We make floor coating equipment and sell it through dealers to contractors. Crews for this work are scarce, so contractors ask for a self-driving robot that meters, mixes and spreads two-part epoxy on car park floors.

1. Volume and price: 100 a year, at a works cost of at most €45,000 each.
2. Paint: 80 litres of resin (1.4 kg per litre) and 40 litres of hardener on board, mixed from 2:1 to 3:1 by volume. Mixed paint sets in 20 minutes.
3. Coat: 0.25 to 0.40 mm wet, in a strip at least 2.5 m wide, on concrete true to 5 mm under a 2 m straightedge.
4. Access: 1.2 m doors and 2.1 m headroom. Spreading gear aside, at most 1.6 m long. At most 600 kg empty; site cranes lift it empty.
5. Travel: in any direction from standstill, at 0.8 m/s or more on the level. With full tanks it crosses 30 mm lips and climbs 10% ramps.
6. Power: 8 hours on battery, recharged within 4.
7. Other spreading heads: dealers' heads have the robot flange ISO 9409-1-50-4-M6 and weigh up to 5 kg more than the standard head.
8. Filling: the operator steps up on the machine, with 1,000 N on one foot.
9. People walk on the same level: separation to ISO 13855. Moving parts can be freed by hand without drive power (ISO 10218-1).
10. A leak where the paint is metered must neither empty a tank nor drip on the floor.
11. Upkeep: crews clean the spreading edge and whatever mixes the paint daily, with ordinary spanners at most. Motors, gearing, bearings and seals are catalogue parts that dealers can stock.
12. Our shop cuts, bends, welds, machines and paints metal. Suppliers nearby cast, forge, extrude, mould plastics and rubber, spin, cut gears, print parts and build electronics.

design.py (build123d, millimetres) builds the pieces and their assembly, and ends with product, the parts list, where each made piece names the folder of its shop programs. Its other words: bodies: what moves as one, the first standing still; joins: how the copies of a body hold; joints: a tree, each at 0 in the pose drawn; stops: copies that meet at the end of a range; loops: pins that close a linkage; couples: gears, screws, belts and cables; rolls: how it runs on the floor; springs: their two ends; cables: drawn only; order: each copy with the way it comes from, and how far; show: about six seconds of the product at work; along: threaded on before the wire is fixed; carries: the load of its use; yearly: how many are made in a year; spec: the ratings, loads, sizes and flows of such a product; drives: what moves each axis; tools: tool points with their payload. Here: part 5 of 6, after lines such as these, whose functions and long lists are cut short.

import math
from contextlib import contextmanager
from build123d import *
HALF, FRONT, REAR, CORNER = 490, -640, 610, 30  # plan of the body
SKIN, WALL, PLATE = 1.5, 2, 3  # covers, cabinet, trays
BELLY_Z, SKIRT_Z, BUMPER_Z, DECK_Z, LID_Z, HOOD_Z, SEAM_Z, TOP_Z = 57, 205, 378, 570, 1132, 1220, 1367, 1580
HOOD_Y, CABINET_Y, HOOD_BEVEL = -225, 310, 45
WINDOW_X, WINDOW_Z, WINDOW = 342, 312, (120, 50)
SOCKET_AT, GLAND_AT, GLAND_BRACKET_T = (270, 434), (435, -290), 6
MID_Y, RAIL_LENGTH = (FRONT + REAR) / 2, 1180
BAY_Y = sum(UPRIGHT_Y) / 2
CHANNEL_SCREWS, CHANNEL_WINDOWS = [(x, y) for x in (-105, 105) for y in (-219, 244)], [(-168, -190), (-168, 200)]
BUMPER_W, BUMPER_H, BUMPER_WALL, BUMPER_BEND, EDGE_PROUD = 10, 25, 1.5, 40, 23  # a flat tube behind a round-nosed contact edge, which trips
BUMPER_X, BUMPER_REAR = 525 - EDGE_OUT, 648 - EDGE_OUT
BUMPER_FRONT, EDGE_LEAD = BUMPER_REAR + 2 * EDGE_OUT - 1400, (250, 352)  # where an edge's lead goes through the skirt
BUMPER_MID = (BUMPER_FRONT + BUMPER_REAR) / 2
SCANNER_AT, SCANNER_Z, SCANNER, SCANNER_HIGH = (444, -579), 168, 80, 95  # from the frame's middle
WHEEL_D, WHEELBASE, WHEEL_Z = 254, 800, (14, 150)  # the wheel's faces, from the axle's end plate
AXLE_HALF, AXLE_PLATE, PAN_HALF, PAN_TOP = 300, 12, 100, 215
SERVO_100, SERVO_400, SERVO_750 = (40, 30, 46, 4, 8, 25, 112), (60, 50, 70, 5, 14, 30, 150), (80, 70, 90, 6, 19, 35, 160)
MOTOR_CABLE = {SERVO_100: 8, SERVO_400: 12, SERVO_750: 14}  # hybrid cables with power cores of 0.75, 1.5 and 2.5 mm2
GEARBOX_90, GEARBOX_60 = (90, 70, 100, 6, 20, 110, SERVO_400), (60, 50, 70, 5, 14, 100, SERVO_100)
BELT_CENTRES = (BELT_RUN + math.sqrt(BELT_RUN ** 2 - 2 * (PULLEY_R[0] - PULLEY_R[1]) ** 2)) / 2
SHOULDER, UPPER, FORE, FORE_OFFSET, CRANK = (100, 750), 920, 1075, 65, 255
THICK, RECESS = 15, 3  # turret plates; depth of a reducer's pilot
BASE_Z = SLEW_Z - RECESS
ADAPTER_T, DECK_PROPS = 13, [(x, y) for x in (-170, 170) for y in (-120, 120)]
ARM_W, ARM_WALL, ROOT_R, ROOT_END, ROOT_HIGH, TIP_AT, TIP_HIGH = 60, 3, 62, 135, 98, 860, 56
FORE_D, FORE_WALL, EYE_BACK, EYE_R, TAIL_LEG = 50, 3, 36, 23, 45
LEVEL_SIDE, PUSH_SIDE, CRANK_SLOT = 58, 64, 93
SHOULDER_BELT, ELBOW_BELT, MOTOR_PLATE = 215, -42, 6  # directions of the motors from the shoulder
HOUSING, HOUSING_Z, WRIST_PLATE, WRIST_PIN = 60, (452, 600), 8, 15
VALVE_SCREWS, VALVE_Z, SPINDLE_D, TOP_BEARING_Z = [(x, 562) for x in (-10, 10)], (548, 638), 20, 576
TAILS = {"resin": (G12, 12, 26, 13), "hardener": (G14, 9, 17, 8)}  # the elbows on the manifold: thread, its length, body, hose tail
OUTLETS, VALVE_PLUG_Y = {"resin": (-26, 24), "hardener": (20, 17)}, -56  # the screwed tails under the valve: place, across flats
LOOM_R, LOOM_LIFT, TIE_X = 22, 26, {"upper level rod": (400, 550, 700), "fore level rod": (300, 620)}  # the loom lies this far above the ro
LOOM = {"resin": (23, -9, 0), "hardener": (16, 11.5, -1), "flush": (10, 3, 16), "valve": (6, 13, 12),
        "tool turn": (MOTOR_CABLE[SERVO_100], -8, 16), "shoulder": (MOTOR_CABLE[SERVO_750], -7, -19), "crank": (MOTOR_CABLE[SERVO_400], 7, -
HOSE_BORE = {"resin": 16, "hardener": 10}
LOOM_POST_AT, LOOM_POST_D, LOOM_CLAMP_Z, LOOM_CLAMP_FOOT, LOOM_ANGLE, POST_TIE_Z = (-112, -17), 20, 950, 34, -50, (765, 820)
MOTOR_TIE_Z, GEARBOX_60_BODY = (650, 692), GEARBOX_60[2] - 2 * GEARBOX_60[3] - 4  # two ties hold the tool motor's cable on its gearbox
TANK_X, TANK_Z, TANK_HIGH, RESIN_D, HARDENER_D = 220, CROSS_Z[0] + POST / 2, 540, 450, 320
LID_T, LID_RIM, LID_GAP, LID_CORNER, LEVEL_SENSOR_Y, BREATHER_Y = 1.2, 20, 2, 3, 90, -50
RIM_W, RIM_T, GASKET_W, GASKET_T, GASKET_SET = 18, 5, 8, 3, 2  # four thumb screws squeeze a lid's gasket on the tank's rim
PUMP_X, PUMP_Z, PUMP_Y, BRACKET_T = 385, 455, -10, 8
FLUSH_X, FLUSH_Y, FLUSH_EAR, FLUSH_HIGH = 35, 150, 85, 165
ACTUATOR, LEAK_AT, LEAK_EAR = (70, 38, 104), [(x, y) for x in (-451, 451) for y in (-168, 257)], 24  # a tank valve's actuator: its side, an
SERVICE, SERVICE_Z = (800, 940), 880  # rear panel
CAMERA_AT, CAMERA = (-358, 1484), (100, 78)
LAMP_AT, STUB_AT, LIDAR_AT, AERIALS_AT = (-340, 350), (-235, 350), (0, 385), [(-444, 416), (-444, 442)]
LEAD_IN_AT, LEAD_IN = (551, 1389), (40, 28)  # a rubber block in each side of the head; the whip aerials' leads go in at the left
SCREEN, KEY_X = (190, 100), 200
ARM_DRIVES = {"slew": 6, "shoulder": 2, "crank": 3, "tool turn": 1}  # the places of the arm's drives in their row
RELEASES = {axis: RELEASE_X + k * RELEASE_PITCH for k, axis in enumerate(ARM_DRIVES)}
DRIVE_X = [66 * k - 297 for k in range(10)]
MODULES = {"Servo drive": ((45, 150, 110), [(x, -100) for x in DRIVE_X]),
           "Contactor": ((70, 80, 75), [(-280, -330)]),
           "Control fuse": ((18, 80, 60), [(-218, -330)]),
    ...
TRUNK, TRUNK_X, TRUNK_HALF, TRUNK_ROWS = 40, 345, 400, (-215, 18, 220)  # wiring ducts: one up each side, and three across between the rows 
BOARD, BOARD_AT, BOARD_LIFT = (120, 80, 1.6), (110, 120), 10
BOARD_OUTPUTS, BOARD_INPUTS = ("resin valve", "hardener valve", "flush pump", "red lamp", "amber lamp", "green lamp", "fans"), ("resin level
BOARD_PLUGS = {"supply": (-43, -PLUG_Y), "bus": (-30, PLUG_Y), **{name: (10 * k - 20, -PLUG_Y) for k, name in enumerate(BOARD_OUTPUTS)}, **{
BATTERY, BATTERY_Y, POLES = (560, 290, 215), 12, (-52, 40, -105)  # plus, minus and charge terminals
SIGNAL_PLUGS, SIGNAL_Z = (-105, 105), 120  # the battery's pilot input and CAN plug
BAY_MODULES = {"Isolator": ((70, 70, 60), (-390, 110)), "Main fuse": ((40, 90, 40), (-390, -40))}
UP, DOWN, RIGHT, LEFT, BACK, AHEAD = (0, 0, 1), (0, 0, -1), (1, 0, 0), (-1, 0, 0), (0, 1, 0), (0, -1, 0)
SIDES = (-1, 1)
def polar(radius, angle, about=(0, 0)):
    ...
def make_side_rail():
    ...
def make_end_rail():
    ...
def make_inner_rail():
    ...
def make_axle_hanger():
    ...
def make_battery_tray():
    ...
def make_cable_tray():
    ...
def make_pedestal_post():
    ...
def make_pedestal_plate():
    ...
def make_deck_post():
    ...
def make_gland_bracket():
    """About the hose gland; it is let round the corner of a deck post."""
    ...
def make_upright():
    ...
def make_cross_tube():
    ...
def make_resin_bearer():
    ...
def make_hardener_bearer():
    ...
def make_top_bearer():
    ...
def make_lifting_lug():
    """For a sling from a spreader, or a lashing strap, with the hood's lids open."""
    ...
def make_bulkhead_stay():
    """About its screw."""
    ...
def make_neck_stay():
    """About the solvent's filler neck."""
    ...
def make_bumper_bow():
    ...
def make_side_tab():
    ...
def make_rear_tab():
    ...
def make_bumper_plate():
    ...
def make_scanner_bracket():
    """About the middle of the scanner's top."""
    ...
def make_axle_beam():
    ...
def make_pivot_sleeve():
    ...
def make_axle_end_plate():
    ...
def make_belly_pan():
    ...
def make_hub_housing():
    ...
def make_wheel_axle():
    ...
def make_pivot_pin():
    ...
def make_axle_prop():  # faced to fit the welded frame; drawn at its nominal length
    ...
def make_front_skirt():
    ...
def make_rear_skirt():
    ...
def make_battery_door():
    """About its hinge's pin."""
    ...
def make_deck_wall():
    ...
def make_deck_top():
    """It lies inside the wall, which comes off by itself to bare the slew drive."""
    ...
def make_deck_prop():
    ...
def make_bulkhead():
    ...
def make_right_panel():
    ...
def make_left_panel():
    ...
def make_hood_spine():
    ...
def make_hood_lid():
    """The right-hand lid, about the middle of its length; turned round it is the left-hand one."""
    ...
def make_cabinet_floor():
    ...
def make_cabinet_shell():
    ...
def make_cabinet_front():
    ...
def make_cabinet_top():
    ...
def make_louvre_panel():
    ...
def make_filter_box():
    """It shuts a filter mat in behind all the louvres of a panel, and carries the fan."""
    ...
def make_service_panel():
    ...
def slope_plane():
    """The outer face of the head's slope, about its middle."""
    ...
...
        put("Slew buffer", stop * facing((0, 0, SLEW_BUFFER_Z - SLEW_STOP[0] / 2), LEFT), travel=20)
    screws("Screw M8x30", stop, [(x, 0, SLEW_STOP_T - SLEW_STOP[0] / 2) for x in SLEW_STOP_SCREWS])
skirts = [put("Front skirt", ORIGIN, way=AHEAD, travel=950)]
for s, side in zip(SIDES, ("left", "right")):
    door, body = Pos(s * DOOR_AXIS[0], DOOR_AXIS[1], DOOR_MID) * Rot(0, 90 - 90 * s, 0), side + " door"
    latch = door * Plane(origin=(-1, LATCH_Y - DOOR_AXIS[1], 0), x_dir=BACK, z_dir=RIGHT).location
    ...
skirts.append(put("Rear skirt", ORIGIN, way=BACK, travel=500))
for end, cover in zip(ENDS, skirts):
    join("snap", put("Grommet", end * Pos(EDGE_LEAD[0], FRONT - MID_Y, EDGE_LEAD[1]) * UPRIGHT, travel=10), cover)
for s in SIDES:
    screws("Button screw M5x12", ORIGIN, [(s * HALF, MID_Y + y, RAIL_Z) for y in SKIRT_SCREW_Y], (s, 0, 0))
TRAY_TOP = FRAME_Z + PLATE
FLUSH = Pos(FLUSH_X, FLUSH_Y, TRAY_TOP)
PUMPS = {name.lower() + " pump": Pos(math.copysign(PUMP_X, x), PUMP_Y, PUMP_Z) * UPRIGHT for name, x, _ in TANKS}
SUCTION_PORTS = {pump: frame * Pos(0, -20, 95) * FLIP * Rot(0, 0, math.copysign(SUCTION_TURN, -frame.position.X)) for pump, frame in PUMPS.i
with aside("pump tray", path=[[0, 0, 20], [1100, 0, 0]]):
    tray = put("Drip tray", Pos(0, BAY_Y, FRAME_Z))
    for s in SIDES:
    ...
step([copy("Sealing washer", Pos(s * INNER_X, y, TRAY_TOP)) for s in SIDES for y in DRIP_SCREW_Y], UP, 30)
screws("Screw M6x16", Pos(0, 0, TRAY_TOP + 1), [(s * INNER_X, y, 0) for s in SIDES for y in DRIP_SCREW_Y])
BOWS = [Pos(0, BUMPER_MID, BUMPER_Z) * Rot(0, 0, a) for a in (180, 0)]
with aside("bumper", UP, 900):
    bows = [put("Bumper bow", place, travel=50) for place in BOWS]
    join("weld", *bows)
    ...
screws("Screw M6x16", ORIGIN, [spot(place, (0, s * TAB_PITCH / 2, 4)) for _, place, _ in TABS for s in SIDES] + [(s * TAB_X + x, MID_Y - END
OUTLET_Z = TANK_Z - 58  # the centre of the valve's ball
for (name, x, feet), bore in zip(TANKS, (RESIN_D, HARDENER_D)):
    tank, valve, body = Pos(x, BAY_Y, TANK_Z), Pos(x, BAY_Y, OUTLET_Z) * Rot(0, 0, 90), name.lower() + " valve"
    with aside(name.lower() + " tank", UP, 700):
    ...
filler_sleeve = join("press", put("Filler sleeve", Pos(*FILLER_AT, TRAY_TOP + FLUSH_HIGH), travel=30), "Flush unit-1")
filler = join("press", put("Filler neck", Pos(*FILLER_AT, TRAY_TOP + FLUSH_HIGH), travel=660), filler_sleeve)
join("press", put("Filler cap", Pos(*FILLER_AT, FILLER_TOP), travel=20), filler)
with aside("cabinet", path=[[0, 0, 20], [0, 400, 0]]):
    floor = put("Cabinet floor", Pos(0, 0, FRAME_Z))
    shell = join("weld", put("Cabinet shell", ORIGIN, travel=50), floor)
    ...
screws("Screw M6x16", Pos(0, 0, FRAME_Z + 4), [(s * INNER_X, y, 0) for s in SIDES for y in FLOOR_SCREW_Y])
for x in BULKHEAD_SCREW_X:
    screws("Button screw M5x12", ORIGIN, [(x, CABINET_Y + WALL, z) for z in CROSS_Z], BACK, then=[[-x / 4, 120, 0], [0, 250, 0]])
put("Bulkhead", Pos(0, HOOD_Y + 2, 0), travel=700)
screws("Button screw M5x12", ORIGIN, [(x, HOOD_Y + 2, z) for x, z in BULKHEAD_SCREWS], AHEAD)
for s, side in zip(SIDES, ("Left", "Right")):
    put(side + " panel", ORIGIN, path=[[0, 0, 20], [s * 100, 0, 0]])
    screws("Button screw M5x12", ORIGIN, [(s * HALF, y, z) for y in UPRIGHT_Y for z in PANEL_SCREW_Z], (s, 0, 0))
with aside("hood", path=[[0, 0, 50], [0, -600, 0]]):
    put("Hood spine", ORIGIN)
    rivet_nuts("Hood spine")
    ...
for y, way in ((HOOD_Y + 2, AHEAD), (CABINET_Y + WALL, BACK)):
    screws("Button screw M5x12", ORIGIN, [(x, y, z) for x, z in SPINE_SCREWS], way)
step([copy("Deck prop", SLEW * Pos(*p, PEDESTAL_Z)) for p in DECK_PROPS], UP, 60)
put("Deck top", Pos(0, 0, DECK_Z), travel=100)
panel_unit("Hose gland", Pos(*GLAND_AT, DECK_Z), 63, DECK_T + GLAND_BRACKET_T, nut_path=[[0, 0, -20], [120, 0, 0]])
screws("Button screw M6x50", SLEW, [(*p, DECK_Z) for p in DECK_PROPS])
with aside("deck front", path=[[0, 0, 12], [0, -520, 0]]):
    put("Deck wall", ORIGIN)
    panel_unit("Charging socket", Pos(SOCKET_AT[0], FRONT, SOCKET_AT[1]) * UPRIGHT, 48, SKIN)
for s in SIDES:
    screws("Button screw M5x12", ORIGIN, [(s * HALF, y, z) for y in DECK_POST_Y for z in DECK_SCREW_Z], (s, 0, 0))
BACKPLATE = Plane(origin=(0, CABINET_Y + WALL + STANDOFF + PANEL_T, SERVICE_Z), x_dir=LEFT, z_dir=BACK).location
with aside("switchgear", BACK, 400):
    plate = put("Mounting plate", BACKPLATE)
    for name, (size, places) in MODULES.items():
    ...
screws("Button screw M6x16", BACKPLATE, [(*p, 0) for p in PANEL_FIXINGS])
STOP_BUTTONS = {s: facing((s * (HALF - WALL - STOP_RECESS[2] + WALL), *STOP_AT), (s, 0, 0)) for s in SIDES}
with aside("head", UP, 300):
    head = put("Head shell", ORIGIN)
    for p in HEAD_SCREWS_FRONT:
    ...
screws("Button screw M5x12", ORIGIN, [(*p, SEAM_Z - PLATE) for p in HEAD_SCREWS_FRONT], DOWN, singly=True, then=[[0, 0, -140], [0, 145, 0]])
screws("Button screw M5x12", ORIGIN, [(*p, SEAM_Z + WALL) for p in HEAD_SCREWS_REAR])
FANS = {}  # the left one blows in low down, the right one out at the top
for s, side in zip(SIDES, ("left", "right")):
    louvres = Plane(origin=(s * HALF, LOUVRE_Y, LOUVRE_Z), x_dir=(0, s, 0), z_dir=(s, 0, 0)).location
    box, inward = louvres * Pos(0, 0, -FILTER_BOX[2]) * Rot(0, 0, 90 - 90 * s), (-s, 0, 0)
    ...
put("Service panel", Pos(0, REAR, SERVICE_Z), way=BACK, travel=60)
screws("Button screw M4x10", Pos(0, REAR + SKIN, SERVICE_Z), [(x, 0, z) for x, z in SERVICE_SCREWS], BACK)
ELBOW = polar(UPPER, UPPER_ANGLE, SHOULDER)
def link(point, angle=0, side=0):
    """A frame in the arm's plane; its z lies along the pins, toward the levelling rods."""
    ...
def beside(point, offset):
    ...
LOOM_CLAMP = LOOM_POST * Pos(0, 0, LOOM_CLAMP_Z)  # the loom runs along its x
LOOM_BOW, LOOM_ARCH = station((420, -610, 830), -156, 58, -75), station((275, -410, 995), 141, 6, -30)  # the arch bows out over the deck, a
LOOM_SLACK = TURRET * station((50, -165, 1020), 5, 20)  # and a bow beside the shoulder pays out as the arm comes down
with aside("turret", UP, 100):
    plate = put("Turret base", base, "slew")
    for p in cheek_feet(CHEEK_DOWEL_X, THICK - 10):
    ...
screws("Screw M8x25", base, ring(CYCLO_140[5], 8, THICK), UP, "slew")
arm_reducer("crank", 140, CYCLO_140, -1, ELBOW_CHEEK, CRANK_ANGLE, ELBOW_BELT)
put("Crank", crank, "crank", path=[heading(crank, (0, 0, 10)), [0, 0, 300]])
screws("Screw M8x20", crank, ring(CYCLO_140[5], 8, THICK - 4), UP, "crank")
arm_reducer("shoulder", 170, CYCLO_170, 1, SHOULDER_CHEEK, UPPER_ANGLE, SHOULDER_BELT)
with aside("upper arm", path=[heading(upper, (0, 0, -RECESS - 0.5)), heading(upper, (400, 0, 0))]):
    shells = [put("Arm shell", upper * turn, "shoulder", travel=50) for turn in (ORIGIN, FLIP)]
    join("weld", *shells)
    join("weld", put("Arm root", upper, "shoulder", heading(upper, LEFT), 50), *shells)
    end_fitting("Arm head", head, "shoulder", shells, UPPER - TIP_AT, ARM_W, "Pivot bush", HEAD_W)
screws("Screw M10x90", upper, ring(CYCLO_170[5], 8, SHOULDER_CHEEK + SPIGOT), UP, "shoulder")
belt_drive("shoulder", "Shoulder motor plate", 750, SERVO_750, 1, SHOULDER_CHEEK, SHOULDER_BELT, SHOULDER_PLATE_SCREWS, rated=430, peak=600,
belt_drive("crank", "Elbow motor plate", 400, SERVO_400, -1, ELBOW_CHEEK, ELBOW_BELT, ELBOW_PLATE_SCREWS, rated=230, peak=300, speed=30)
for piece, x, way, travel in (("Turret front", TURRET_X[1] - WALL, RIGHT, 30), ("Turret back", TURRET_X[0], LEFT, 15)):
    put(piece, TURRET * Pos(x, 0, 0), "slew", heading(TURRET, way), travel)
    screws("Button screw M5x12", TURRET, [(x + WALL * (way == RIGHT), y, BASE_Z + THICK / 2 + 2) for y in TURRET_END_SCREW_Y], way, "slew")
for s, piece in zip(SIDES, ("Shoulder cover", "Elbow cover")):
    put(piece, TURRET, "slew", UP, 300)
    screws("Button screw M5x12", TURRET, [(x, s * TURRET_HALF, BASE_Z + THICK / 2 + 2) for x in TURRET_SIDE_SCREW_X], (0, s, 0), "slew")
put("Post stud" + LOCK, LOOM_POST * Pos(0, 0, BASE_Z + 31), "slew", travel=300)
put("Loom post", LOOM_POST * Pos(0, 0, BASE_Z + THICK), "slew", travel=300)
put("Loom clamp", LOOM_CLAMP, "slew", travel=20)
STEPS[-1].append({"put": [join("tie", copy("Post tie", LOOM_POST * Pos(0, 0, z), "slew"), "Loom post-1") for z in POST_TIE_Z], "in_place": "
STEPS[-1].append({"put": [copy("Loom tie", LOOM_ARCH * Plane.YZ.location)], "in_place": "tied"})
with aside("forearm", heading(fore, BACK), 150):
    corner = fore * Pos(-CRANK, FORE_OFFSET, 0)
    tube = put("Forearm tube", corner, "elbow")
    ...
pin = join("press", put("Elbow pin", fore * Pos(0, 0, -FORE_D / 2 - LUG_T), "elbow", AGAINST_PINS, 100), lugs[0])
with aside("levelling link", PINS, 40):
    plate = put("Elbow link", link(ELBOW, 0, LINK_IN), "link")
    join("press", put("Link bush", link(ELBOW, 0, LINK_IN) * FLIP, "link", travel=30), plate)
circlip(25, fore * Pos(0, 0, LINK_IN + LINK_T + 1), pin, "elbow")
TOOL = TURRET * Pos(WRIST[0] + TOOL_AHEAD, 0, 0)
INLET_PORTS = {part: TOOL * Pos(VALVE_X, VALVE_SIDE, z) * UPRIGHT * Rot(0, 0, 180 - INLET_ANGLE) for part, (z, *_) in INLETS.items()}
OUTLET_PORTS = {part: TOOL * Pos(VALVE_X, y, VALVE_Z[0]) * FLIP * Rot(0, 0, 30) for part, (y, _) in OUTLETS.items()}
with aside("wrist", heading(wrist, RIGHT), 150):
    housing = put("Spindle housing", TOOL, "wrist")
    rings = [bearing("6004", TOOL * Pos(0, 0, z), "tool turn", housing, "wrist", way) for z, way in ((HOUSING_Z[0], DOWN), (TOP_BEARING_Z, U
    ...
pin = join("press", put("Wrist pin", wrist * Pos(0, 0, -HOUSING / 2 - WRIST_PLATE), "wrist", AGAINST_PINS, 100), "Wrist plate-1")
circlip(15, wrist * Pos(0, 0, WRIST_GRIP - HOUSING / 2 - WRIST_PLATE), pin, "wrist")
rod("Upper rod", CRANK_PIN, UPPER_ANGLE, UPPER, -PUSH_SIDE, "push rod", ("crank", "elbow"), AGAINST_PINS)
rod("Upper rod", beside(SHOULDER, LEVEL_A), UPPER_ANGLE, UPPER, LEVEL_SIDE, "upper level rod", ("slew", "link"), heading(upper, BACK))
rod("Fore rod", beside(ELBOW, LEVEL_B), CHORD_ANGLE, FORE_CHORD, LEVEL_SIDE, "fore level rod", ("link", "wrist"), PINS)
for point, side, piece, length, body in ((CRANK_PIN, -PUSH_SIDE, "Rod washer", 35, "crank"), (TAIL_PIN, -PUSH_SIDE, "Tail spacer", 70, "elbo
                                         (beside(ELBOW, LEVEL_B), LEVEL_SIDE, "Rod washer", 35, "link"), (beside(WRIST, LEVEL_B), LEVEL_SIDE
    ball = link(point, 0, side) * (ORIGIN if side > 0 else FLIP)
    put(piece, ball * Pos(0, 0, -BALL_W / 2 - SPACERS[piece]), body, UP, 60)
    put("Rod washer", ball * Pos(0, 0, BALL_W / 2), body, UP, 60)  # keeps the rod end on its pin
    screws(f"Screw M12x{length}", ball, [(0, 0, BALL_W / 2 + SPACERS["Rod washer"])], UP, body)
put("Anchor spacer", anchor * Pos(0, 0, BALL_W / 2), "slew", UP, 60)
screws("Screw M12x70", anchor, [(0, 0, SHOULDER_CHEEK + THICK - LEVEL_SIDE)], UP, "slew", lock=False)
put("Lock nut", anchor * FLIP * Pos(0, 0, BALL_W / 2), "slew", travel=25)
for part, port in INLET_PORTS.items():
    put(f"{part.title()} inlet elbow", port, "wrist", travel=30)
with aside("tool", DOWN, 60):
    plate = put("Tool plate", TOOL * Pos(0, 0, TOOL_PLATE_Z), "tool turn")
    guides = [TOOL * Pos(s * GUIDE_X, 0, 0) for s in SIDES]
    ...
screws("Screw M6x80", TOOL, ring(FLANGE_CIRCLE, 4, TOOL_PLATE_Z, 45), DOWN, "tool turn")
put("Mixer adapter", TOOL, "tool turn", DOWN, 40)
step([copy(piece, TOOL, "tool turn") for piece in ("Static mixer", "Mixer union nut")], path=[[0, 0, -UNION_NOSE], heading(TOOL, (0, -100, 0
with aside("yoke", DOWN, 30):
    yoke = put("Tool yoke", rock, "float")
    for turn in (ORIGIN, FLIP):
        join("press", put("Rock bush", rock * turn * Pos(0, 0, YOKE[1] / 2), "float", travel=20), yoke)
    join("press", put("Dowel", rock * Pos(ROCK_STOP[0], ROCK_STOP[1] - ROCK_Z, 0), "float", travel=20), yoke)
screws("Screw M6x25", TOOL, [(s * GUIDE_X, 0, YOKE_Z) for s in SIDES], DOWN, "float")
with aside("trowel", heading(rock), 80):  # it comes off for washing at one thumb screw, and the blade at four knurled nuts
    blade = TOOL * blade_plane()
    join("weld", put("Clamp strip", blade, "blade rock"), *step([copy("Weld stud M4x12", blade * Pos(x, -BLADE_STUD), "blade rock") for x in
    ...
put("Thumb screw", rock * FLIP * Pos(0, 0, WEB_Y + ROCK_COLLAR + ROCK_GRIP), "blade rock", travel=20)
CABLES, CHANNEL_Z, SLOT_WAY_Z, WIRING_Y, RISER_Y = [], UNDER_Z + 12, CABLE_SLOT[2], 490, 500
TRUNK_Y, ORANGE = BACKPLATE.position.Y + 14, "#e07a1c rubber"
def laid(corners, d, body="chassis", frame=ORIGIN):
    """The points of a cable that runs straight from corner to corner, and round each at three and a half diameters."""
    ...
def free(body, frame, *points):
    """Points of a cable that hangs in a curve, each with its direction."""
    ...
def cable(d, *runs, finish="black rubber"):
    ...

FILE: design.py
def wire(d, corners, finish="#55595c rubber"):
    cable(d, laid(corners, d), finish=finish)


def nearest_row(z):
    return SERVICE_Z + min(TRUNK_ROWS, key=lambda row: abs(SERVICE_Z + row - z))


def contact(name, end, across=0, k=0):
    """A point on a unit's upper (end 1) or lower terminal strip, or on the plug in its face (end 0)."""
    (_, height, depth), places = MODULES[name]
    return spot(BACKPLATE, (places[k][0] + across, places[k][1] + end * (height / 2 + 6), depth - 10 if end else depth + 6))


def terminal(name, end, across=0, k=0):
    """The corners from the nearest wiring duct to a unit."""
    x, y, z = contact(name, end, across, k)
    row = nearest_row(z)
    return [(x, TRUNK_Y, row)] + ([(x, y, row)] if end else [(x, y + 22, row), (x, y + 22, z)]) + [(x, y, z)]


def outer_terminal(name, end, across=0, k=0, lead=22):
    """The corners from the wiring's plane to a strip that looks to the cabinet's floor or head."""
    x, y, z = contact(name, end, across, k)
    return [(x, WIRING_Y, z + end * lead), (x, y, z + end * lead), (x, y, z)]


def board_plug(name, across=0):
    x, y, z = spot(BACKPLATE, (BOARD_AT[0] + BOARD_PLUGS[name][0] + across, BOARD_AT[1] + BOARD_PLUGS[name][1], BOARD_LIFT + BOARD[2]))
    row = nearest_row(z)
    return [(x, TRUNK_Y, row), (x, y + 42, row), (x, y + 42, z), (x, y, z)]


def ducted(first, second):
    """The corners from one unit to another, by way of the wiring ducts."""
    (a, _, start), (b, _, end) = first[0], second[0]
    side = math.copysign(TRUNK_X, a + b)
    return first[::-1] + [(side, TRUNK_Y, start), (side, TRUNK_Y, end)] * (start != end) + second


def into_duct(corners, unit):
    """A lead from the cabinet's floor, walls or head joins the nearer upright duct, and follows the ducts to its unit."""
    x, y, z = corners[-1]
    side, z = math.copysign(TRUNK_X, x), min(max(z, SERVICE_Z - TRUNK_HALF + 20), SERVICE_Z + TRUNK_HALF - 20)
    return corners + [(side, y, z), (side, TRUNK_Y, z), (side, TRUNK_Y, unit[0][2])] + unit


def lead_out(frame, point, way, lead=22):
    """The corners from a unit on the cabinet's walls to the wiring's plane."""
    start, bend = spot(frame, point), spot(frame, [p + lead * v for p, v in zip(point, way)])
    return [start, bend] + [(bend[0], WIRING_Y, bend[2])] * (abs(bend[1] - WIRING_Y) > 40)


def riser(x, z=CHANNEL_Z):
    return [(x, RISER_Y, z), (x, RISER_Y, 470)]


def slot_way(x):
    return [(x, 262, SLOT_WAY_Z), (x, WIRING_Y, SLOT_WAY_Z)]


# ---------------------------------------------------------------- battery and cabinet
POLE_X, POLE_Z, BAY_X = -BATTERY[0] / 2 - 12, BELLY_Z + 170, BAY_MODULES["Isolator"][1][0]
(fuse_in, fuse_out), (isolator_in, isolator_out) = ([(at[0], at[1] + s * (size[1] / 2 + 6), BELLY_Z + size[2] - 10) for s in SIDES] for size, at in (BAY_MODULES["Main fuse"], BAY_MODULES["Isolator"]))
wire(9, [(POLE_X, BATTERY_Y + POLES[0], POLE_Z), (BAY_X, BATTERY_Y + POLES[0], POLE_Z), (BAY_X, -140, POLE_Z), (BAY_X, -140, fuse_in[2]), fuse_in], "red rubber")
cable(9, free("chassis", ORIGIN, (fuse_out, BACK), (isolator_in, BACK)), finish="red rubber")
(plus_x, minus_x), (charge_at, (_, cores_y)) = (CHANNEL_WINDOWS[1][0] + 6 * s for s in SIDES), CHANNEL_WINDOWS
wire(9, [isolator_out, (BAY_X, cores_y - 5, isolator_out[2]), (BAY_X, cores_y - 5, 260), (plus_x, cores_y - 5, 260), (plus_x, cores_y - 5, CHANNEL_Z), *riser(plus_x), *outer_terminal("Contactor", -1, lead=40)], "red rubber")
wire(9, [(POLE_X, BATTERY_Y + POLES[1], POLE_Z), (-335, BATTERY_Y + POLES[1], POLE_Z), (-335, cores_y - 20, POLE_Z), (minus_x, cores_y - 20, POLE_Z), (minus_x, cores_y - 20, CHANNEL_Z), *riser(minus_x),
         *outer_terminal("Bus bar block", -1, 32, 1, 54)[1:]], "black rubber")
wire(9, outer_terminal("Contactor", 1, lead=40)[::-1] + outer_terminal("Bus bar block", -1, -30, 0, 40), "red rubber")
wire(12, [(SOCKET_AT[0], FRONT + 30, SOCKET_AT[1]), (SOCKET_AT[0], -517, SOCKET_AT[1]), (charge_at[0], -517, SOCKET_AT[1]), (charge_at[0], -517, CHANNEL_Z), (charge_at[0], -172, CHANNEL_Z), (charge_at[0], -172, POLE_Z),
          (-335, -178, POLE_Z), (-335, BATTERY_Y + POLES[2], POLE_Z), (POLE_X, BATTERY_Y + POLES[2], POLE_Z)])
x, z = SOCKET_AT[0] + 12, SOCKET_AT[1]
wire(4, into_duct([(x, FRONT + 30, z), (x, -500, z), (175, -500, z), (175, -500, CHANNEL_Z), *riser(175)], terminal("Safety relay", 1, -36)))  # the second pilot contact
(pilot_y, can_y), low, x, lane = (BATTERY_Y + y for y in SIGNAL_PLUGS), BELLY_Z + SIGNAL_Z, SOCKET_AT[0] - 12, charge_at[0] + 11
wire(4, [(x, FRONT + 30, z), (x, -528, z), (lane, -528, z), (lane, -528, CHANNEL_Z), (lane, -160, CHANNEL_Z), (lane, -160, low), (-315, -160, low), (-315, pilot_y, low), (POLE_X, pilot_y, low)])  # the first one
y, lane = cores_y + 12, plus_x - 8
wire(5, into_duct([(POLE_X, can_y, low), (-315, can_y, low), (-315, y, low), (lane, y, low), (lane, y, CHANNEL_Z), *riser(lane)], terminal("Computer", -1, 20)))
for pole, finish in enumerate(("red rubber", "black rubber")):
    for k in range(len(DRIVE_X)):
        block_end, drive_end = terminal("Bus bar block", 1, 10 * k - 45, pole), terminal("Servo drive", -1, 6 + 7 * pole, k)
        wire(4, ducted(block_end, drive_end) if abs(block_end[0][0] - drive_end[0][0]) > 30 else block_end[:0:-1] + drive_end[1:], finish)
wire(4, outer_terminal("Contactor", -1, 20)[:0:-1] + outer_terminal("Control fuse", -1)[1:], "red rubber")
wire(4, ducted(terminal("Control fuse", 1), terminal("Converter", 1, -40)), "red rubber")
wire(4, outer_terminal("Bus bar block", -1, 50, 1, 57)[:0:-1] + outer_terminal("Converter", -1)[1:], "black rubber")
for k in range(len(DRIVE_X) - 1):
    wire(4, terminal("Servo drive", 1, 10, k)[:0:-1] + terminal("Servo drive", 1, -10, k + 1)[1:])  # 24 V
    wire(5, terminal("Servo drive", 0, 4, k)[:1:-1] + terminal("Servo drive", 0, -4, k + 1)[2:], "#3c8a4a rubber")  # EtherCAT and torque off
for a, b in (*((board_plug(name), terminal("Safety relay", -1, 22 + 7 * k)) for k, name in enumerate(BOARD_OUTPUTS[:3])), (terminal("Converter", 1), terminal("Servo drive", 1, 10, 9)), (terminal("Converter", 1, -30), terminal("Computer", -1, 90)),
             (terminal("Converter", 1, -15), terminal("Router", -1, 40)), (terminal("Converter", 1, 8), terminal("Arm controller", -1, 50)), (terminal("Converter", 1, 16), terminal("Safety relay", -1, 12)),
             (terminal("Converter", 1, 30), board_plug("supply")), (terminal("Safety relay", -1), terminal("Contactor", 0)), (terminal("Safety relay", 0), terminal("Servo drive", 0, 4, 9)),
             (terminal("Arm controller", 0), terminal("Servo drive", 0, -4)), (terminal("Computer", 0), terminal("Router", 0)), (terminal("Arm controller", 1, 20), terminal("Router", -1, -40)),
             (terminal("Computer", -1, 60), terminal("Inertial sensor", 0)), (terminal("Arm controller", 1, 50), board_plug("bus", 1.75))):
    wire(5, ducted(a, b))
for d, start, end in ((5, lead_out(Pos(*LIDAR_AT, TOP_Z), (0, 0, -14), DOWN, 130), outer_terminal("Computer", 1, 90)), (3, lead_out(Pos(*STUB_AT, TOP_Z), (0, 0, -10), DOWN), outer_terminal("Router", 1)),
                      (5, lead_out(Pos(CAMERA_AT[0], CABINET_Y, CAMERA_AT[1]), (0, 30, 0), BACK, 130), outer_terminal("Computer", 1, 105)), (5, lead_out(slope_plane(), (0, -30, -30), DOWN, 45), outer_terminal("Computer", 1, 60))):
    wire(d, start + end)
for s, (x, y) in zip(SIDES, AERIALS_AT):  # the whip aerials' leads run down the outside of the head
    outside, z = -HALF - 7, LEAD_IN_AT[1] + 5 * s
    wire(3, [(x - 7, y, TOP_Z + 7), (outside, 462 + 2 * s, TOP_Z + 7), (outside - 7, LEAD_IN_AT[0], z), (40 - HALF, LEAD_IN_AT[0], z), *outer_terminal("Router", 1, 35 + 10 * s)], "black rubber")
for d, start, end in (*((3, lead_out(Pos(*LAMP_AT, TOP_Z), (4 * k - 4, 0, -14), DOWN), board_plug(name)) for k, name in enumerate(BOARD_OUTPUTS[3:6])),
                      *((4, lead_out(slope_plane(), (s * KEY_X, 0, -40), DOWN), terminal("Safety relay", 1, -7 * s)) for s in SIDES), *((5, lead_out(STOP_BUTTONS[s], (0, 0, -46), DOWN), terminal("Safety relay", 1, -15 * s)) for s in SIDES)):
    wire(d, into_duct(start, end))
for axis, x in RELEASES.items():
    wire(4, into_duct(lead_out(slope_plane(), (x, 0, -40), DOWN), terminal("Servo drive", 1, 0, ARM_DRIVES[axis])))
for s in SIDES:
    for pole, finish in zip(SIDES, ("red rubber", "black rubber")):
        wire(2, into_duct(lead_out(FANS[s], (40 + 2 * pole, -52, -25), DOWN), board_plug("fans", 1.75 * pole)), finish)

# ---------------------------------------------------------------- sensors on the vehicle
for k, (end, front) in enumerate(zip(ENDS, (True, False))):
    (x, y), face, z = SCANNER_AT, -RAIL_LENGTH / 2, SCANNER_Z + SCANNER_HIGH - 15
    # each lead: its diameter, its first corners, its lane in the tray, and its unit
    leads = [(5, [(x - SCANNER / 2, y + 8 * s, z), (330, y + 8 * s, z)], lane, unit) for s, lane, unit in ((-1, 76, terminal("Safety relay", 1, 48 * k - 24)), (1, 112, terminal("Computer", -1, 45 * k - 100)))]
    leads += [(5, [(s * WINDOW_X, face, 300), (s * WINDOW_X, face + 30, 300)], s * 144, terminal("Computer", -1, 45 * k - 78 + 7 * s)) for s in SIDES]
    (x, z), y = EDGE_LEAD, spot(end.inverse() * BOWS[k], (0, BUMPER_REAR - BUMPER_MID + BUMPER_W, 0))[1]
    leads.append((4, [(x, y, BUMPER_Z - BUMPER_H / 2 + 2), (x, y, z), (x, face - 17, z), (x, face - 17, 290), (x, face + 45, 290)], 158, terminal("Safety relay", -1, -12 - 7 * k)))
    for d, start, lane, unit in leads:
        corners = [spot(end, p) for p in start + [(lane, face + 45, 290)]]
        x, y, z = corners[-1]
        wire(d, into_duct(corners + ([(x, y, CHANNEL_Z), *riser(x)] if front else [(x + 7, RISER_Y - 10, z), (x + 7, RISER_Y - 10, 470)]), unit))
for (name, x, _), pump, lane in zip(TANKS, PUMPS.values(), (-50, 170)):
    s, top, y = math.copysign(1, x), TANK_Z + PLATE + TANK_HIGH + GASKET_SET + LID_T + 20, BAY_Y + LEVEL_SENSOR_Y
    wire(5, into_duct([(x, y, top), (x, y, top + 18), (lane, 262, top + 18), *slot_way(lane)], board_plug(name.lower() + " level", 1.75)))
    plug = spot(pump, (0, 77, 45))
    wire(5, into_duct([plug, (plug[0], 170, plug[2]), (s * 240, 262, plug[2]), *slot_way(s * 240)], board_plug(name.lower() + " pressure")))
    x, z = s * (TANK_X - 15), OUTLET_Z
    wire(4, into_duct([(x, BAY_Y + ACTUATOR[2], z), (x, 200, z), (x, 200, SLOT_WAY_Z), slot_way(x)[1]], terminal("Safety relay", 1, 34 + 3 * s)))  # the tank's valve
((left, ahead), (_, behind), (right, _), _), top, z, lane = LEAK_AT, TRAY_TOP + 16, TRAY_TOP + 33, -120  # from leak switch to leak switch, below the other cables
for a, b in (((left, ahead + 5), (left, behind - 5)), ((left + 5, ahead), (right - 5, ahead)), ((right, ahead + 5), (right, behind - 5))):
    wire(4, [(*a, top), (*a, z), (*b, z), (*b, top)])
wire(4, into_duct([(left + 5, behind, top), (left + 5, behind, z), (-190, behind, z), (lane, behind, SLOT_WAY_Z), slot_way(lane)[1]], terminal("Safety relay", 1)))
x, y, z = spot(FLUSH, (20, -140, 80))
wire(5, into_duct([(x, y, z), (x, y, 480), (140, y, 480), (140, 262, 480), *slot_way(140)], terminal("Safety relay", -1, -29)))
x, y, z = spot(FLUSH, (70, 40, SLOT_WAY_Z - TRAY_TOP))
wire(4, into_duct([(x, y, z), (125, y, z), slot_way(125)[1]], terminal("Arm controller", -1, 20)))


# ---------------------------------------------------------------- motors and paint lines
def from_drive(k):
    """The corners from a drive down to its own lane in the cabinet's floor."""
    x, y, z = contact("Servo drive", -1, -6, k)
    return [(x, y, z), (x, y, z - 40), (round(0.55 * x), y + 25, 470)]


d, plug = MOTOR_CABLE[SERVO_400], plug_high(SERVO_400)
for k, s, front in ((4, 1, True), (5, 1, False), (7, -1, False), (8, -1, True)):
    down, x, z = from_drive(k), s * (AXLE_HALF - AXLE_PLATE - GEARBOX_90[5] - SERVO_400[6] + 25), WHEEL_D / 2 + (SERVO_400[0] + plug) / 2
    y = (-1 if front else 1) * WHEELBASE / 2
    channel = down + [(*down[-1][:2], CHANNEL_Z), (down[-1][0], y + 260, CHANNEL_Z), (x, y + 87.5, CHANNEL_Z)] if front else down[:2] + [(x, y + 87.5, 470)]
    cable(d, laid(channel + [(x, y + 87.5, 275)], d), laid([(x, y + 87.5, 215), (x, y + 87.5, z), (x, y + 9, z)], d, "chassis" if front else "rear axle"), finish=ORANGE)
down, (x, y, z) = from_drive(ARM_DRIVES["slew"]), spot(adapter, (0, SERVO_400[0] / 2 + plug, 25 - ADAPTER_T - SERVO_400[6]))
wire(d, down + [(*down[-1][:2], CHANNEL_Z), (down[-1][0], -260, CHANNEL_Z), (x, -360, z), (x, y, z)], ORANGE)
for k, pump in zip((9, 0), PUMPS.values()):
    down, (x, y, z) = from_drive(k), spot(pump, (0, SERVO_400[0] / 2 + plug, 25 - BRACKET_T - GEARBOX_90[5] - SERVO_400[6]))
    lane = math.copysign(262, x)
    wire(d, down[:2] + [(lane, 440, SLOT_WAY_Z), (lane, y, SLOT_WAY_Z), (lane, y, z + 60), (x, y, z + 60), (x, y, z)], ORANGE)
for (_, x, _), port in zip(TANKS, SUCTION_PORTS.values()):  # these hoses stay above the drip tray
    tail, z = spot(port, (0, -55, -26)), OUTLET_Z - 63
    wire(25, [(x, BAY_Y - 55, z), (x, tail[1], z), tail], "#d8d4c4 rubber")


def loom(line, inside, finish="black rubber", turret=None, wrist=()):
    """One line of the loom: up through the gland in the deck, in an arch to the turret's post, and down that, or through its clamp and along the levelling rods."""
    d, u, v = LOOM[line]
    x, y = GLAND_AT[0] + v, GLAND_AT[1] + u
    runs = [laid(inside + [(x, y, inside[-1][2]), (x, y, DECK_Z + 15)], d), *(free("chassis", place, ((0, -u, v), RIGHT)) for place in (LOOM_BOW, LOOM_ARCH))]
    if turret:
        x, y = polar(beside_post(line), LOOM_ANGLE + 90, LOOM_POST_AT)
        runs.append(laid([(x, y, POST_TIE_Z[1] + 18), (x, y, turret[0][2]), *turret], d, "slew", TURRET))
    else:
        runs += [free("slew", LOOM_CLAMP, ((-12, -u, v), RIGHT), ((12, -u, v), RIGHT)), free("slew", LOOM_SLACK, ((0, -u, v), RIGHT))]
        for body, places in TIE_X.items():
            runs.append(free(body, RODS[body], *(((x, LOOM_LIFT + v, u), RIGHT) for x in places)))
            if body == "upper level rod":
                runs.append(free("link", link(ELBOW, 0, LEVEL_SIDE), ((-15, 200 + v, u), RIGHT)))
        runs += wrist
    cable(d, *runs, finish=finish)


def under_deck(line, corners):
    """From the cabinet's floor along the tray, and up beside the gland."""
    (d, u, _), (x, y, _) = LOOM[line], corners[-1]
    return corners + [(x, y, CHANNEL_Z), (x, GLAND_AT[1] + u, CHANNEL_Z), (x, GLAND_AT[1] + u, CHANNEL_Z + max(9 * d, 62))]


# from the last tie each line bows out to the side, and meets the wrist close to the fore rod's pin, so that it has length for the crank's whole range
WRIST_BOWS = {"resin": ((-165, -155, 735), (1, -0.2, -1.2)), "hardener": ((-160, -180, 750), (1, -0.2, -1))}
for part, pump in zip(HOSE_BORE, PUMPS.values()):
    (x, y, z), u = spot(pump, (0, 26, 108 + 1.5 * HOSE_BORE[part])), LOOM[part][1]
    loom(part, [(x, y, z), (x, GLAND_AT[1] + u if x < 0 else y - 25, z)], wrist=[free("wrist", TOOL, WRIST_BOWS[part]), free("wrist", INLET_PORTS[part], (inlet_mouth(part), LEFT))])
loom("flush", [spot(FLUSH, (0, -188, 50)), (FLUSH_X, GLAND_AT[1] - 10, TRAY_TOP + 50)], "#d8d4c4 rubber",
     wrist=[free("wrist", TOOL, ((-205, 0, 840), (0.1, 0.5, -1)), ((-135, 50, 660), (0.6, 0.1, -1)), ((HOUSING / 2 - 4, 50, VALVE_Z[0] + 21), RIGHT))])
beside_gearbox, plug = -(GEARBOX_60_BODY + MOTOR_CABLE[SERVO_100]) / 2, (0, -(SERVO_100[0] + plug_high(SERVO_100)) / 2, HOUSING_Z[1] + GEARBOX_60[5] + SERVO_100[6] - 38)
loom("tool turn", under_deck("tool turn", from_drive(ARM_DRIVES["tool turn"])),
     wrist=[free("wrist", TOOL, ((-140, -105, 750), (0.5, 0, -1)), ((-32, -38, 615), (1, 0.25, 0)), *(((0, beside_gearbox, z), UP) for z in MOTOR_TIE_Z), (plug, UP))])
loom("valve", under_deck("valve", into_duct(riser(186)[1:], terminal("Safety relay", -1, -36))[::-1]),
     wrist=[free("wrist", TOOL, ((-130, -185, 785), (1, -0.1, -1)), ((HOUSING / 2 + 2, VALVE_PLUG_Y, VALVE_Z[1] + 7), (1, 0, -0.6)))])
x, z = beside(polar(BELT_CENTRES, SHOULDER_BELT, SHOULDER), (0, (SERVO_750[0] + plug_high(SERVO_750)) / 2))
loom("shoulder", under_deck("shoulder", from_drive(ARM_DRIVES["shoulder"])), turret=[(x - 12, 26, z)])
(x, z), low = beside(polar(BELT_CENTRES, ELBOW_BELT, SHOULDER), (0, (SERVO_400[0] + plug_high(SERVO_400)) / 2)), BASE_Z + THICK + 9
loom("crank", under_deck("crank", from_drive(ARM_DRIVES["crank"])), turret=[(-60, -70, low), (140, -60, low), (x, -85, z), (x, -25, z)])
# beside the posts the two short hoses hang in loops, which pay out as the tool turns
# the resin hose is fixed without twist while the tool stands half a turn clockwise, seen from above, so that its loop leans clear of its elbow
SHORT_HOSES = {"resin": (16, [((98, 0, 425), (0.7, 0.4, -1)), ((135, 30, 280), DOWN), ((110, -35, 205), (-0.4, -1, 0)), ((82, -100, 285), UP)]),
               "hardener": (11, [((20, 56, 464), (-1, 0.5, -0.8)), ((-80, 32, 418), (-0.8, -1, -0.8)), ((-118, -46, 325), DOWN), ((-79, -64, 282), (1, -0.45, 0)), ((-42, -82, 325), UP), ((-60, -66, 394), (-0.3, 0.7, 0.65))])}
for part, (d, hanging) in SHORT_HOSES.items():
    cable(d, free("wrist", OUTLET_PORTS[part], ((0, 0, 13 + 1.5 * TAILS[part][3]), UP)), free("tool turn", TOOL, *hanging), free("tool turn", PORTS[part], (tail_tip(part), LEFT)), finish="#6f6d64 rubber")

def copies(piece, shape):
    return [place * shape for place in PLACES[piece]]


if __name__ == "__main__":
    assembly = Compound(children=[
        *copies("Inner rail", make_inner_rail()),  # Inner rail
        *copies("End rail", make_end_rail()),  # End rail
        *copies("Side rail", make_side_rail()),  # Side rail
        *copies("Axle hanger", make_axle_hanger()),  # Axle hanger
        *copies("Battery tray", make_battery_tray()),  # Battery tray
        *copies("Pedestal post", make_pedestal_post()),  # Pedestal post
        *copies("Pedestal plate", make_pedestal_plate()),  # Pedestal plate
        *copies("Deck post", make_deck_post()),  # Deck post
        *copies("Gland bracket", make_gland_bracket()),  # Gland bracket
        *copies("Upright", make_upright()),  # Upright
        *copies("Cross tube", make_cross_tube()),  # Cross tube
        *copies("Resin bearer", make_resin_bearer()),  # Resin bearer
        *copies("Hardener bearer", make_hardener_bearer()),  # Hardener bearer
        *copies("Top bearer", make_top_bearer()),  # Top bearer
        *copies("Lifting lug", make_lifting_lug()),  # Lifting lug
        *copies("Neck stay", make_neck_stay()),  # Neck stay
        *copies("Bulkhead stay", make_bulkhead_stay()),  # Bulkhead stay
        *copies("Rivet nut M5", make_rivet_nut(5)),  # Rivet nut M5
        *copies("Rivet nut M6", make_rivet_nut(6)),  # Rivet nut M6
        *copies("Rivet nut M4", make_rivet_nut(4)),  # Rivet nut M4
        *copies("Cable tray", make_cable_tray()),  # Cable tray
        *copies("Axle prop", make_axle_prop()),  # Axle prop
        *copies("Axle beam", make_axle_beam()),  # Axle beam
        *copies("Pivot sleeve", make_pivot_sleeve()),  # Pivot sleeve
        *copies("Axle end plate", make_axle_end_plate()),  # Axle end plate
        *copies("Pivot bush", make_pivot_bush()),  # Pivot bush
        *copies("Hub housing", make_hub_housing()),  # Hub housing
        *copies("Bearing 6205 inner ring", make_bearing_inner("6205")),  # Bearing 6205 inner ring
        *copies("Bearing 6205 outer ring", make_bearing_outer("6205")),  # Bearing 6205 outer ring
        *copies("Hub seal", make_hub_seal()),  # Hub seal
        *copies("Wheel axle", make_wheel_axle()),  # Wheel axle
        *copies("Circlip 25", make_circlip(25)),  # Circlip 25
        *copies("Wheel key", make_wheel_key()),  # Wheel key
        *copies("Gearbox 90 case", make_gearbox_90_case()),  # Gearbox 90 case
        *copies("Gearbox 90 output", make_gearbox_90_output()),  # Gearbox 90 output
        *copies("Gearbox 90 input", make_gearbox_90_input()),  # Gearbox 90 input
        *copies("Servo 400 case", make_servo_400_case()),  # Servo 400 case
        *copies("Servo 400 rotor", make_servo_400_rotor()),  # Servo 400 rotor
        *copies("Left mecanum hub", make_left_mecanum_hub()),  # Left mecanum hub
        *copies("Mecanum roller", make_mecanum_roller()),  # Mecanum roller
        *copies("Hub cap", make_hub_cap()),  # Hub cap
        *copies("Right mecanum hub", make_right_mecanum_hub()),  # Right mecanum hub
        *copies("Pivot pin", make_pivot_pin()),  # Pivot pin
        *copies("Belly pan", make_belly_pan()),  # Belly pan
        *copies("Axle buffer", make_axle_buffer()),  # Axle buffer
        *copies("Battery", make_battery()),  # Battery
        *copies("Isolator", make_module("Isolator")),  # Isolator
        *copies("Main fuse", make_module("Main fuse")),  # Main fuse
        *copies("Scanner bracket", make_scanner_bracket()),  # Scanner bracket
        *copies("Corner scanner", make_corner_scanner()),  # Corner scanner
        *copies("Obstacle sensor", make_obstacle_sensor()),  # Obstacle sensor
        *copies("Reducer 140 case", make_reducer_140_case()),  # Reducer 140 case
        *copies("Reducer 140 output", make_reducer_140_output()),  # Reducer 140 output
        *copies("Reducer 140 hollow input", make_reducer_140_hollow_input()),  # Reducer 140 hollow input
        *copies("Slew motor adapter", make_slew_motor_adapter()),  # Slew motor adapter
        *copies("Slew stop", make_slew_stop()),  # Slew stop
        *copies("Slew buffer", make_slew_buffer()),  # Slew buffer
        *copies("Front skirt", make_front_skirt()),  # Front skirt
        *copies("Battery door", make_battery_door()),  # Battery door
        *copies("Door hinge fixed leaf", make_door_hinge_fixed_leaf()),  # Door hinge fixed leaf
        *copies("Door hinge moving leaf", make_door_hinge_moving_leaf()),  # Door hinge moving leaf
        *copies("Door latch body", make_door_latch_body()),  # Door latch body
        *copies("Door latch handle", make_door_latch_handle()),  # Door latch handle
        *copies("Panel nut M22", make_panel_nut(22)),  # Panel nut M22
        *copies("Door latch cam", make_door_latch_cam()),  # Door latch cam
        *copies("Rear skirt", make_rear_skirt()),  # Rear skirt
        *copies("Grommet", make_grommet()),  # Grommet
        *copies("Drip tray", make_drip_tray()),  # Drip tray
        *copies("Drip tray end", make_drip_tray_end()),  # Drip tray end
        *copies("Closed rivet nut M6", make_closed_rivet_nut()),  # Closed rivet nut M6
        *copies("Sealing washer", make_sealing_washer()),  # Sealing washer
        *copies("Pump bracket", make_pump_bracket()),  # Pump bracket
        *copies("Gear pump", make_gear_pump()),  # Gear pump
        *copies("Gear pump shaft", make_gear_pump_shaft()),  # Gear pump shaft
        *copies("Delivery tail", make_delivery_tail()),  # Delivery tail
        *copies("Resin delivery tail", make_resin_delivery_tail()),  # Resin delivery tail
        *copies("Pressure transmitter", make_pressure_transmitter()),  # Pressure transmitter
        *copies("Flush unit", make_flush_unit()),  # Flush unit
        *copies("Leak switch", make_leak_switch()),  # Leak switch
        *copies("Bumper bow", make_bumper_bow()),  # Bumper bow
        *copies("Bumper plate", make_bumper_plate()),  # Bumper plate
        *copies("Side tab", make_side_tab()),  # Side tab
        *copies("Rear tab", make_rear_tab()),  # Rear tab
        *copies("Safety edge", make_safety_edge()),  # Safety edge
        *copies("Resin tank floor", make_resin_tank_floor()),  # Resin tank floor
        *copies("Tank nipple", make_tank_nipple()),  # Tank nipple
        *copies("Resin tank shell", make_resin_tank_shell()),  # Resin tank shell
        *copies("Resin tank rim", make_resin_tank_rim()),  # Resin tank rim
        *copies("Tank strainer", make_tank_strainer()),  # Tank strainer
        *copies("Ball valve body", make_ball_valve_body()),  # Ball valve body
        *copies("Ball valve ball", make_ball_valve_ball()),  # Ball valve ball
        *copies("Suction elbow", make_suction_elbow()),  # Suction elbow
        *copies("Resin tank lid", make_resin_tank_lid()),  # Resin tank lid
        *copies("Resin lid gasket", make_lid_gasket(RESIN_D)),  # Resin lid gasket
        *copies("Lid breather", make_lid_breather()),  # Lid breather
        *copies("Thumb screw", make_thumb_screw()),  # Thumb screw
        *copies("Lid knob", make_lid_knob()),  # Lid knob
        *copies("Level sensor", make_level_sensor()),  # Level sensor
        *copies("Panel nut M18", make_panel_nut(18)),  # Panel nut M18
        *copies("Hardener tank floor", make_hardener_tank_floor()),  # Hardener tank floor
        *copies("Hardener tank shell", make_hardener_tank_shell()),  # Hardener tank shell
        *copies("Hardener tank rim", make_hardener_tank_rim()),  # Hardener tank rim
        *copies("Hardener tank lid", make_hardener_tank_lid()),  # Hardener tank lid
        *copies("Hardener lid gasket", make_lid_gasket(HARDENER_D)),  # Hardener lid gasket
        *copies("Filler sleeve", make_filler_sleeve()),  # Filler sleeve
        *copies("Filler neck", make_filler_neck()),  # Filler neck
        *copies("Filler cap", make_filler_cap()),  # Filler cap
        *copies("Cabinet floor", make_cabinet_floor()),  # Cabinet floor
        *copies("Cabinet shell", make_cabinet_shell()),  # Cabinet shell
        *copies("Cabinet front", make_cabinet_front()),  # Cabinet front
        *copies("Cabinet top", make_cabinet_top()),  # Cabinet top
        *copies("Duct seal", make_duct_seal()),  # Duct seal
        *copies("Slot seal", make_slot_seal()),  # Slot seal
        *copies("Plate standoff", make_plate_standoff()),  # Plate standoff
        *copies("Bulkhead", make_bulkhead()),  # Bulkhead
        *copies("Left panel", make_left_panel()),  # Left panel
        *copies("Right panel", make_right_panel()),  # Right panel
        *copies("Hood spine", make_hood_spine()),  # Hood spine
        *copies("Hood lid", make_hood_lid()),  # Hood lid
        *copies("Torque hinge fixed leaf", make_torque_hinge_fixed_leaf()),  # Torque hinge fixed leaf
        *copies("Torque hinge moving leaf", make_torque_hinge_moving_leaf()),  # Torque hinge moving leaf
        *copies("Deck prop", make_deck_prop()),  # Deck prop
        *copies("Deck top", make_deck_top()),  # Deck top
        *copies("Hose gland", make_hose_gland()),  # Hose gland
        *copies("Panel nut M63", make_panel_nut(63)),  # Panel nut M63
        *copies("Deck wall", make_deck_wall()),  # Deck wall
        *copies("Charging socket", make_charging_socket()),  # Charging socket
        *copies("Panel nut M48", make_panel_nut(48)),  # Panel nut M48
        *copies("Mounting plate", make_mounting_plate()),  # Mounting plate
        *copies("Servo drive", make_module("Servo drive")),  # Servo drive
        *copies("Contactor", make_module("Contactor")),  # Contactor
        *copies("Control fuse", make_module("Control fuse")),  # Control fuse
        *copies("Bus bar block", make_module("Bus bar block")),  # Bus bar block
        *copies("Converter", make_module("Converter")),  # Converter
        *copies("Arm controller", make_module("Arm controller")),  # Arm controller
        *copies("Safety relay", make_module("Safety relay")),  # Safety relay
        *copies("Inertial sensor", make_module("Inertial sensor")),  # Inertial sensor
        *copies("Computer", make_module("Computer")),  # Computer
        *copies("Router", make_module("Router")),  # Router
        *copies("Board standoff", make_board_standoff()),  # Board standoff
        *copies("Output board", make_output_board()),  # Output board
        *copies("Upright duct", make_upright_duct()),  # Upright duct
        *copies("Cross duct", make_cross_duct()),  # Cross duct
        *copies("Head shell", make_head_shell()),  # Head shell
        *copies("Weld nut", make_weld_nut()),  # Weld nut
        *copies("Head side", make_head_side()),  # Head side
        *copies("Stop recess", make_stop_recess()),  # Stop recess
        *copies("Lead block", make_lead_block()),  # Lead block
        *copies("Stop button disc", make_stop_button_disc()),  # Stop button disc
        *copies("Stop button body", make_stop_button_body()),  # Stop button body
        *copies("Stop button head", make_stop_button_head()),  # Stop button head
        *copies("Signal lamp stem", make_signal_lamp_stem()),  # Signal lamp stem
        *copies("Signal lamp lens", make_signal_lamp_lens()),  # Signal lamp lens
        *copies("Stub aerial", make_stub_aerial()),  # Stub aerial
        *copies("Panel nut M12", make_panel_nut(12)),  # Panel nut M12
        *copies("Whip aerial", make_whip_aerial()),  # Whip aerial
        *copies("Navigation lidar", make_navigation_lidar()),  # Navigation lidar
        *copies("Panel nut M25", make_panel_nut(25)),  # Panel nut M25
        *copies("Camera", make_camera()),  # Camera
        *copies("Panel nut M40", make_panel_nut(40)),  # Panel nut M40
        *copies("Key switch", make_key_switch()),  # Key switch
        *copies("Release button body", make_release_button_body()),  # Release button body
        *copies("Release button cap", make_release_button_cap()),  # Release button cap
        *copies("Touch panel", make_touch_panel()),  # Touch panel
        *copies("Screen flap", make_screen_flap()),  # Screen flap
        *copies("Flap cheek", make_flap_cheek()),  # Flap cheek
        *copies("Louvre panel", make_louvre_panel()),  # Louvre panel
        *copies("Weld stud M4x40", make_weld_stud(40)),  # Weld stud M4x40
        *copies("Filter mat", make_filter_mat()),  # Filter mat
        *copies("Filter box", make_filter_box()),  # Filter box
        *copies("Knurled nut", make_knurled_nut()),  # Knurled nut
        *copies("Fan frame", make_fan_frame()),  # Fan frame
        *copies("Fan rotor", make_fan_rotor()),  # Fan rotor
        *copies("Service panel", make_service_panel()),  # Service panel
        *copies("Turret base", make_turret_base()),  # Turret base
        *copies("Dowel", make_dowel()),  # Dowel
        *copies("Diamond pin", make_diamond_pin()),  # Diamond pin
        *copies("Shoulder cheek", make_shoulder_cheek()),  # Shoulder cheek
        *copies("Elbow cheek", make_elbow_cheek()),  # Elbow cheek
        *copies("Stop post", make_stop_post()),  # Stop post
        *copies("Arm buffer", make_arm_buffer()),  # Arm buffer
        *copies("Loom post", make_loom_post()),  # Loom post
        *copies("Post stud, thread lock", make_set_screw(10, 30)),  # Post stud, thread lock
        *copies("Slew lug", make_slew_lug()),  # Slew lug
        *copies("Reducer 140 input", make_reducer_140_input()),  # Reducer 140 input
        *copies("Crank", make_crank()),  # Crank
        *copies("Reducer 170 case", make_reducer_170_case()),  # Reducer 170 case
        *copies("Reducer 170 output", make_reducer_170_output()),  # Reducer 170 output
        *copies("Reducer 170 input", make_reducer_170_input()),  # Reducer 170 input
        *copies("Arm shell", make_arm_shell()),  # Arm shell
        *copies("Arm root", make_arm_root()),  # Arm root
        *copies("Arm head", make_arm_head()),  # Arm head
        *copies("Spring pin 6x60", make_spring_pin(ARM_W)),  # Spring pin 6x60
        *copies("Shoulder motor plate", make_shoulder_motor_plate()),  # Shoulder motor plate
        *copies("Servo 750 case", make_servo_750_case()),  # Servo 750 case
        *copies("Servo 750 rotor", make_servo_750_rotor()),  # Servo 750 rotor
        *copies("Pulley 36 bore 14", make_pulley(36, 14)),  # Pulley 36 bore 14
        *copies("Set screw, thread lock", make_set_screw()),  # Set screw, thread lock
        *copies("Pulley 24 bore 19", make_pulley(24, 19)),  # Pulley 24 bore 19
        *copies("Timing belt", make_timing_belt()),  # Timing belt
        *copies("Elbow motor plate", make_elbow_motor_plate()),  # Elbow motor plate
        *copies("Pulley 24 bore 14", make_pulley(24, 14)),  # Pulley 24 bore 14
        *copies("Turret front", make_turret_front()),  # Turret front
        *copies("Turret back", make_turret_back()),  # Turret back
        *copies("Shoulder cover", make_shoulder_cover()),  # Shoulder cover
        *copies("Elbow cover", make_elbow_cover()),  # Elbow cover
        *copies("Loom clamp", make_loom_clamp()),  # Loom clamp
        *copies("Post tie", make_post_tie()),  # Post tie
        *copies("Loom tie", make_loom_tie()),  # Loom tie
        *copies("Forearm tube", make_forearm_tube()),  # Forearm tube
        *copies("Tail leg", make_tail_leg()),  # Tail leg
        *copies("Tail block", make_tail_block()),  # Tail block
        *copies("Elbow lug", make_elbow_lug()),  # Elbow lug
        *copies("Wrist eye", make_wrist_eye()),  # Wrist eye
        *copies("Spring pin 6x50", make_spring_pin(FORE_D)),  # Spring pin 6x50
        *copies("Wrist bush", make_wrist_bush()),  # Wrist bush
        *copies("Elbow pin", make_elbow_pin()),  # Elbow pin
        *copies("Elbow link", make_elbow_link()),  # Elbow link
        *copies("Link bush", make_link_bush()),  # Link bush
        *copies("Spindle housing", make_spindle_housing()),  # Spindle housing
        *copies("Bearing 6004 inner ring", make_bearing_inner("6004")),  # Bearing 6004 inner ring
        *copies("Bearing 6004 outer ring", make_bearing_outer("6004")),  # Bearing 6004 outer ring
        *copies("Spindle", make_spindle()),  # Spindle
        *copies("Circlip 20", make_circlip(20)),  # Circlip 20
        *copies("Spindle key", make_spindle_key()),  # Spindle key
        *copies("Gearbox 60 case", make_gearbox_60_case()),  # Gearbox 60 case
        *copies("Gearbox 60 output", make_gearbox_60_output()),  # Gearbox 60 output
        *copies("Gearbox 60 input", make_gearbox_60_input()),  # Gearbox 60 input
        *copies("Servo 100 case", make_servo_100_case()),  # Servo 100 case
        *copies("Servo 100 rotor", make_servo_100_rotor()),  # Servo 100 rotor
        *copies("Wrist plate", make_wrist_plate()),  # Wrist plate
        *copies("Dispensing valve", make_dispensing_valve()),  # Dispensing valve
        *copies("Resin outlet tail", make_resin_outlet_tail()),  # Resin outlet tail
        *copies("Hardener outlet tail", make_hardener_outlet_tail()),  # Hardener outlet tail
        *copies("Resin inlet elbow", make_resin_inlet_elbow()),  # Resin inlet elbow
        *copies("Hardener inlet elbow", make_hardener_inlet_elbow()),  # Hardener inlet elbow
        *copies("Motor tie", make_motor_tie()),  # Motor tie
        *copies("Wrist pin", make_wrist_pin()),  # Wrist pin
        *copies("Circlip 15", make_circlip(15)),  # Circlip 15
        *copies("Upper rod", make_upper_rod()),  # Upper rod
        *copies("Rod end", make_rod_end()),  # Rod end
        *copies("Rod end ball", make_rod_end_ball()),  # Rod end ball
        *copies("Jam nut", make_jam_nut()),  # Jam nut
        *copies("Cable tie", make_cable_tie()),  # Cable tie
        *copies("Fore rod", make_fore_rod()),  # Fore rod
        *copies("Rod washer", make_rod_washer()),  # Rod washer
        *copies("Tail spacer", make_tail_spacer()),  # Tail spacer
        *copies("Wrist rod spacer", make_wrist_rod_spacer()),  # Wrist rod spacer
        *copies("Anchor spacer", make_anchor_spacer()),  # Anchor spacer
        *copies("Lock nut", make_lock_nut()),  # Lock nut
        *copies("Tool plate", make_tool_plate()),  # Tool plate
        *copies("Guide post", make_guide_post()),  # Guide post
        *copies("Float spring", make_float_spring()),  # Float spring
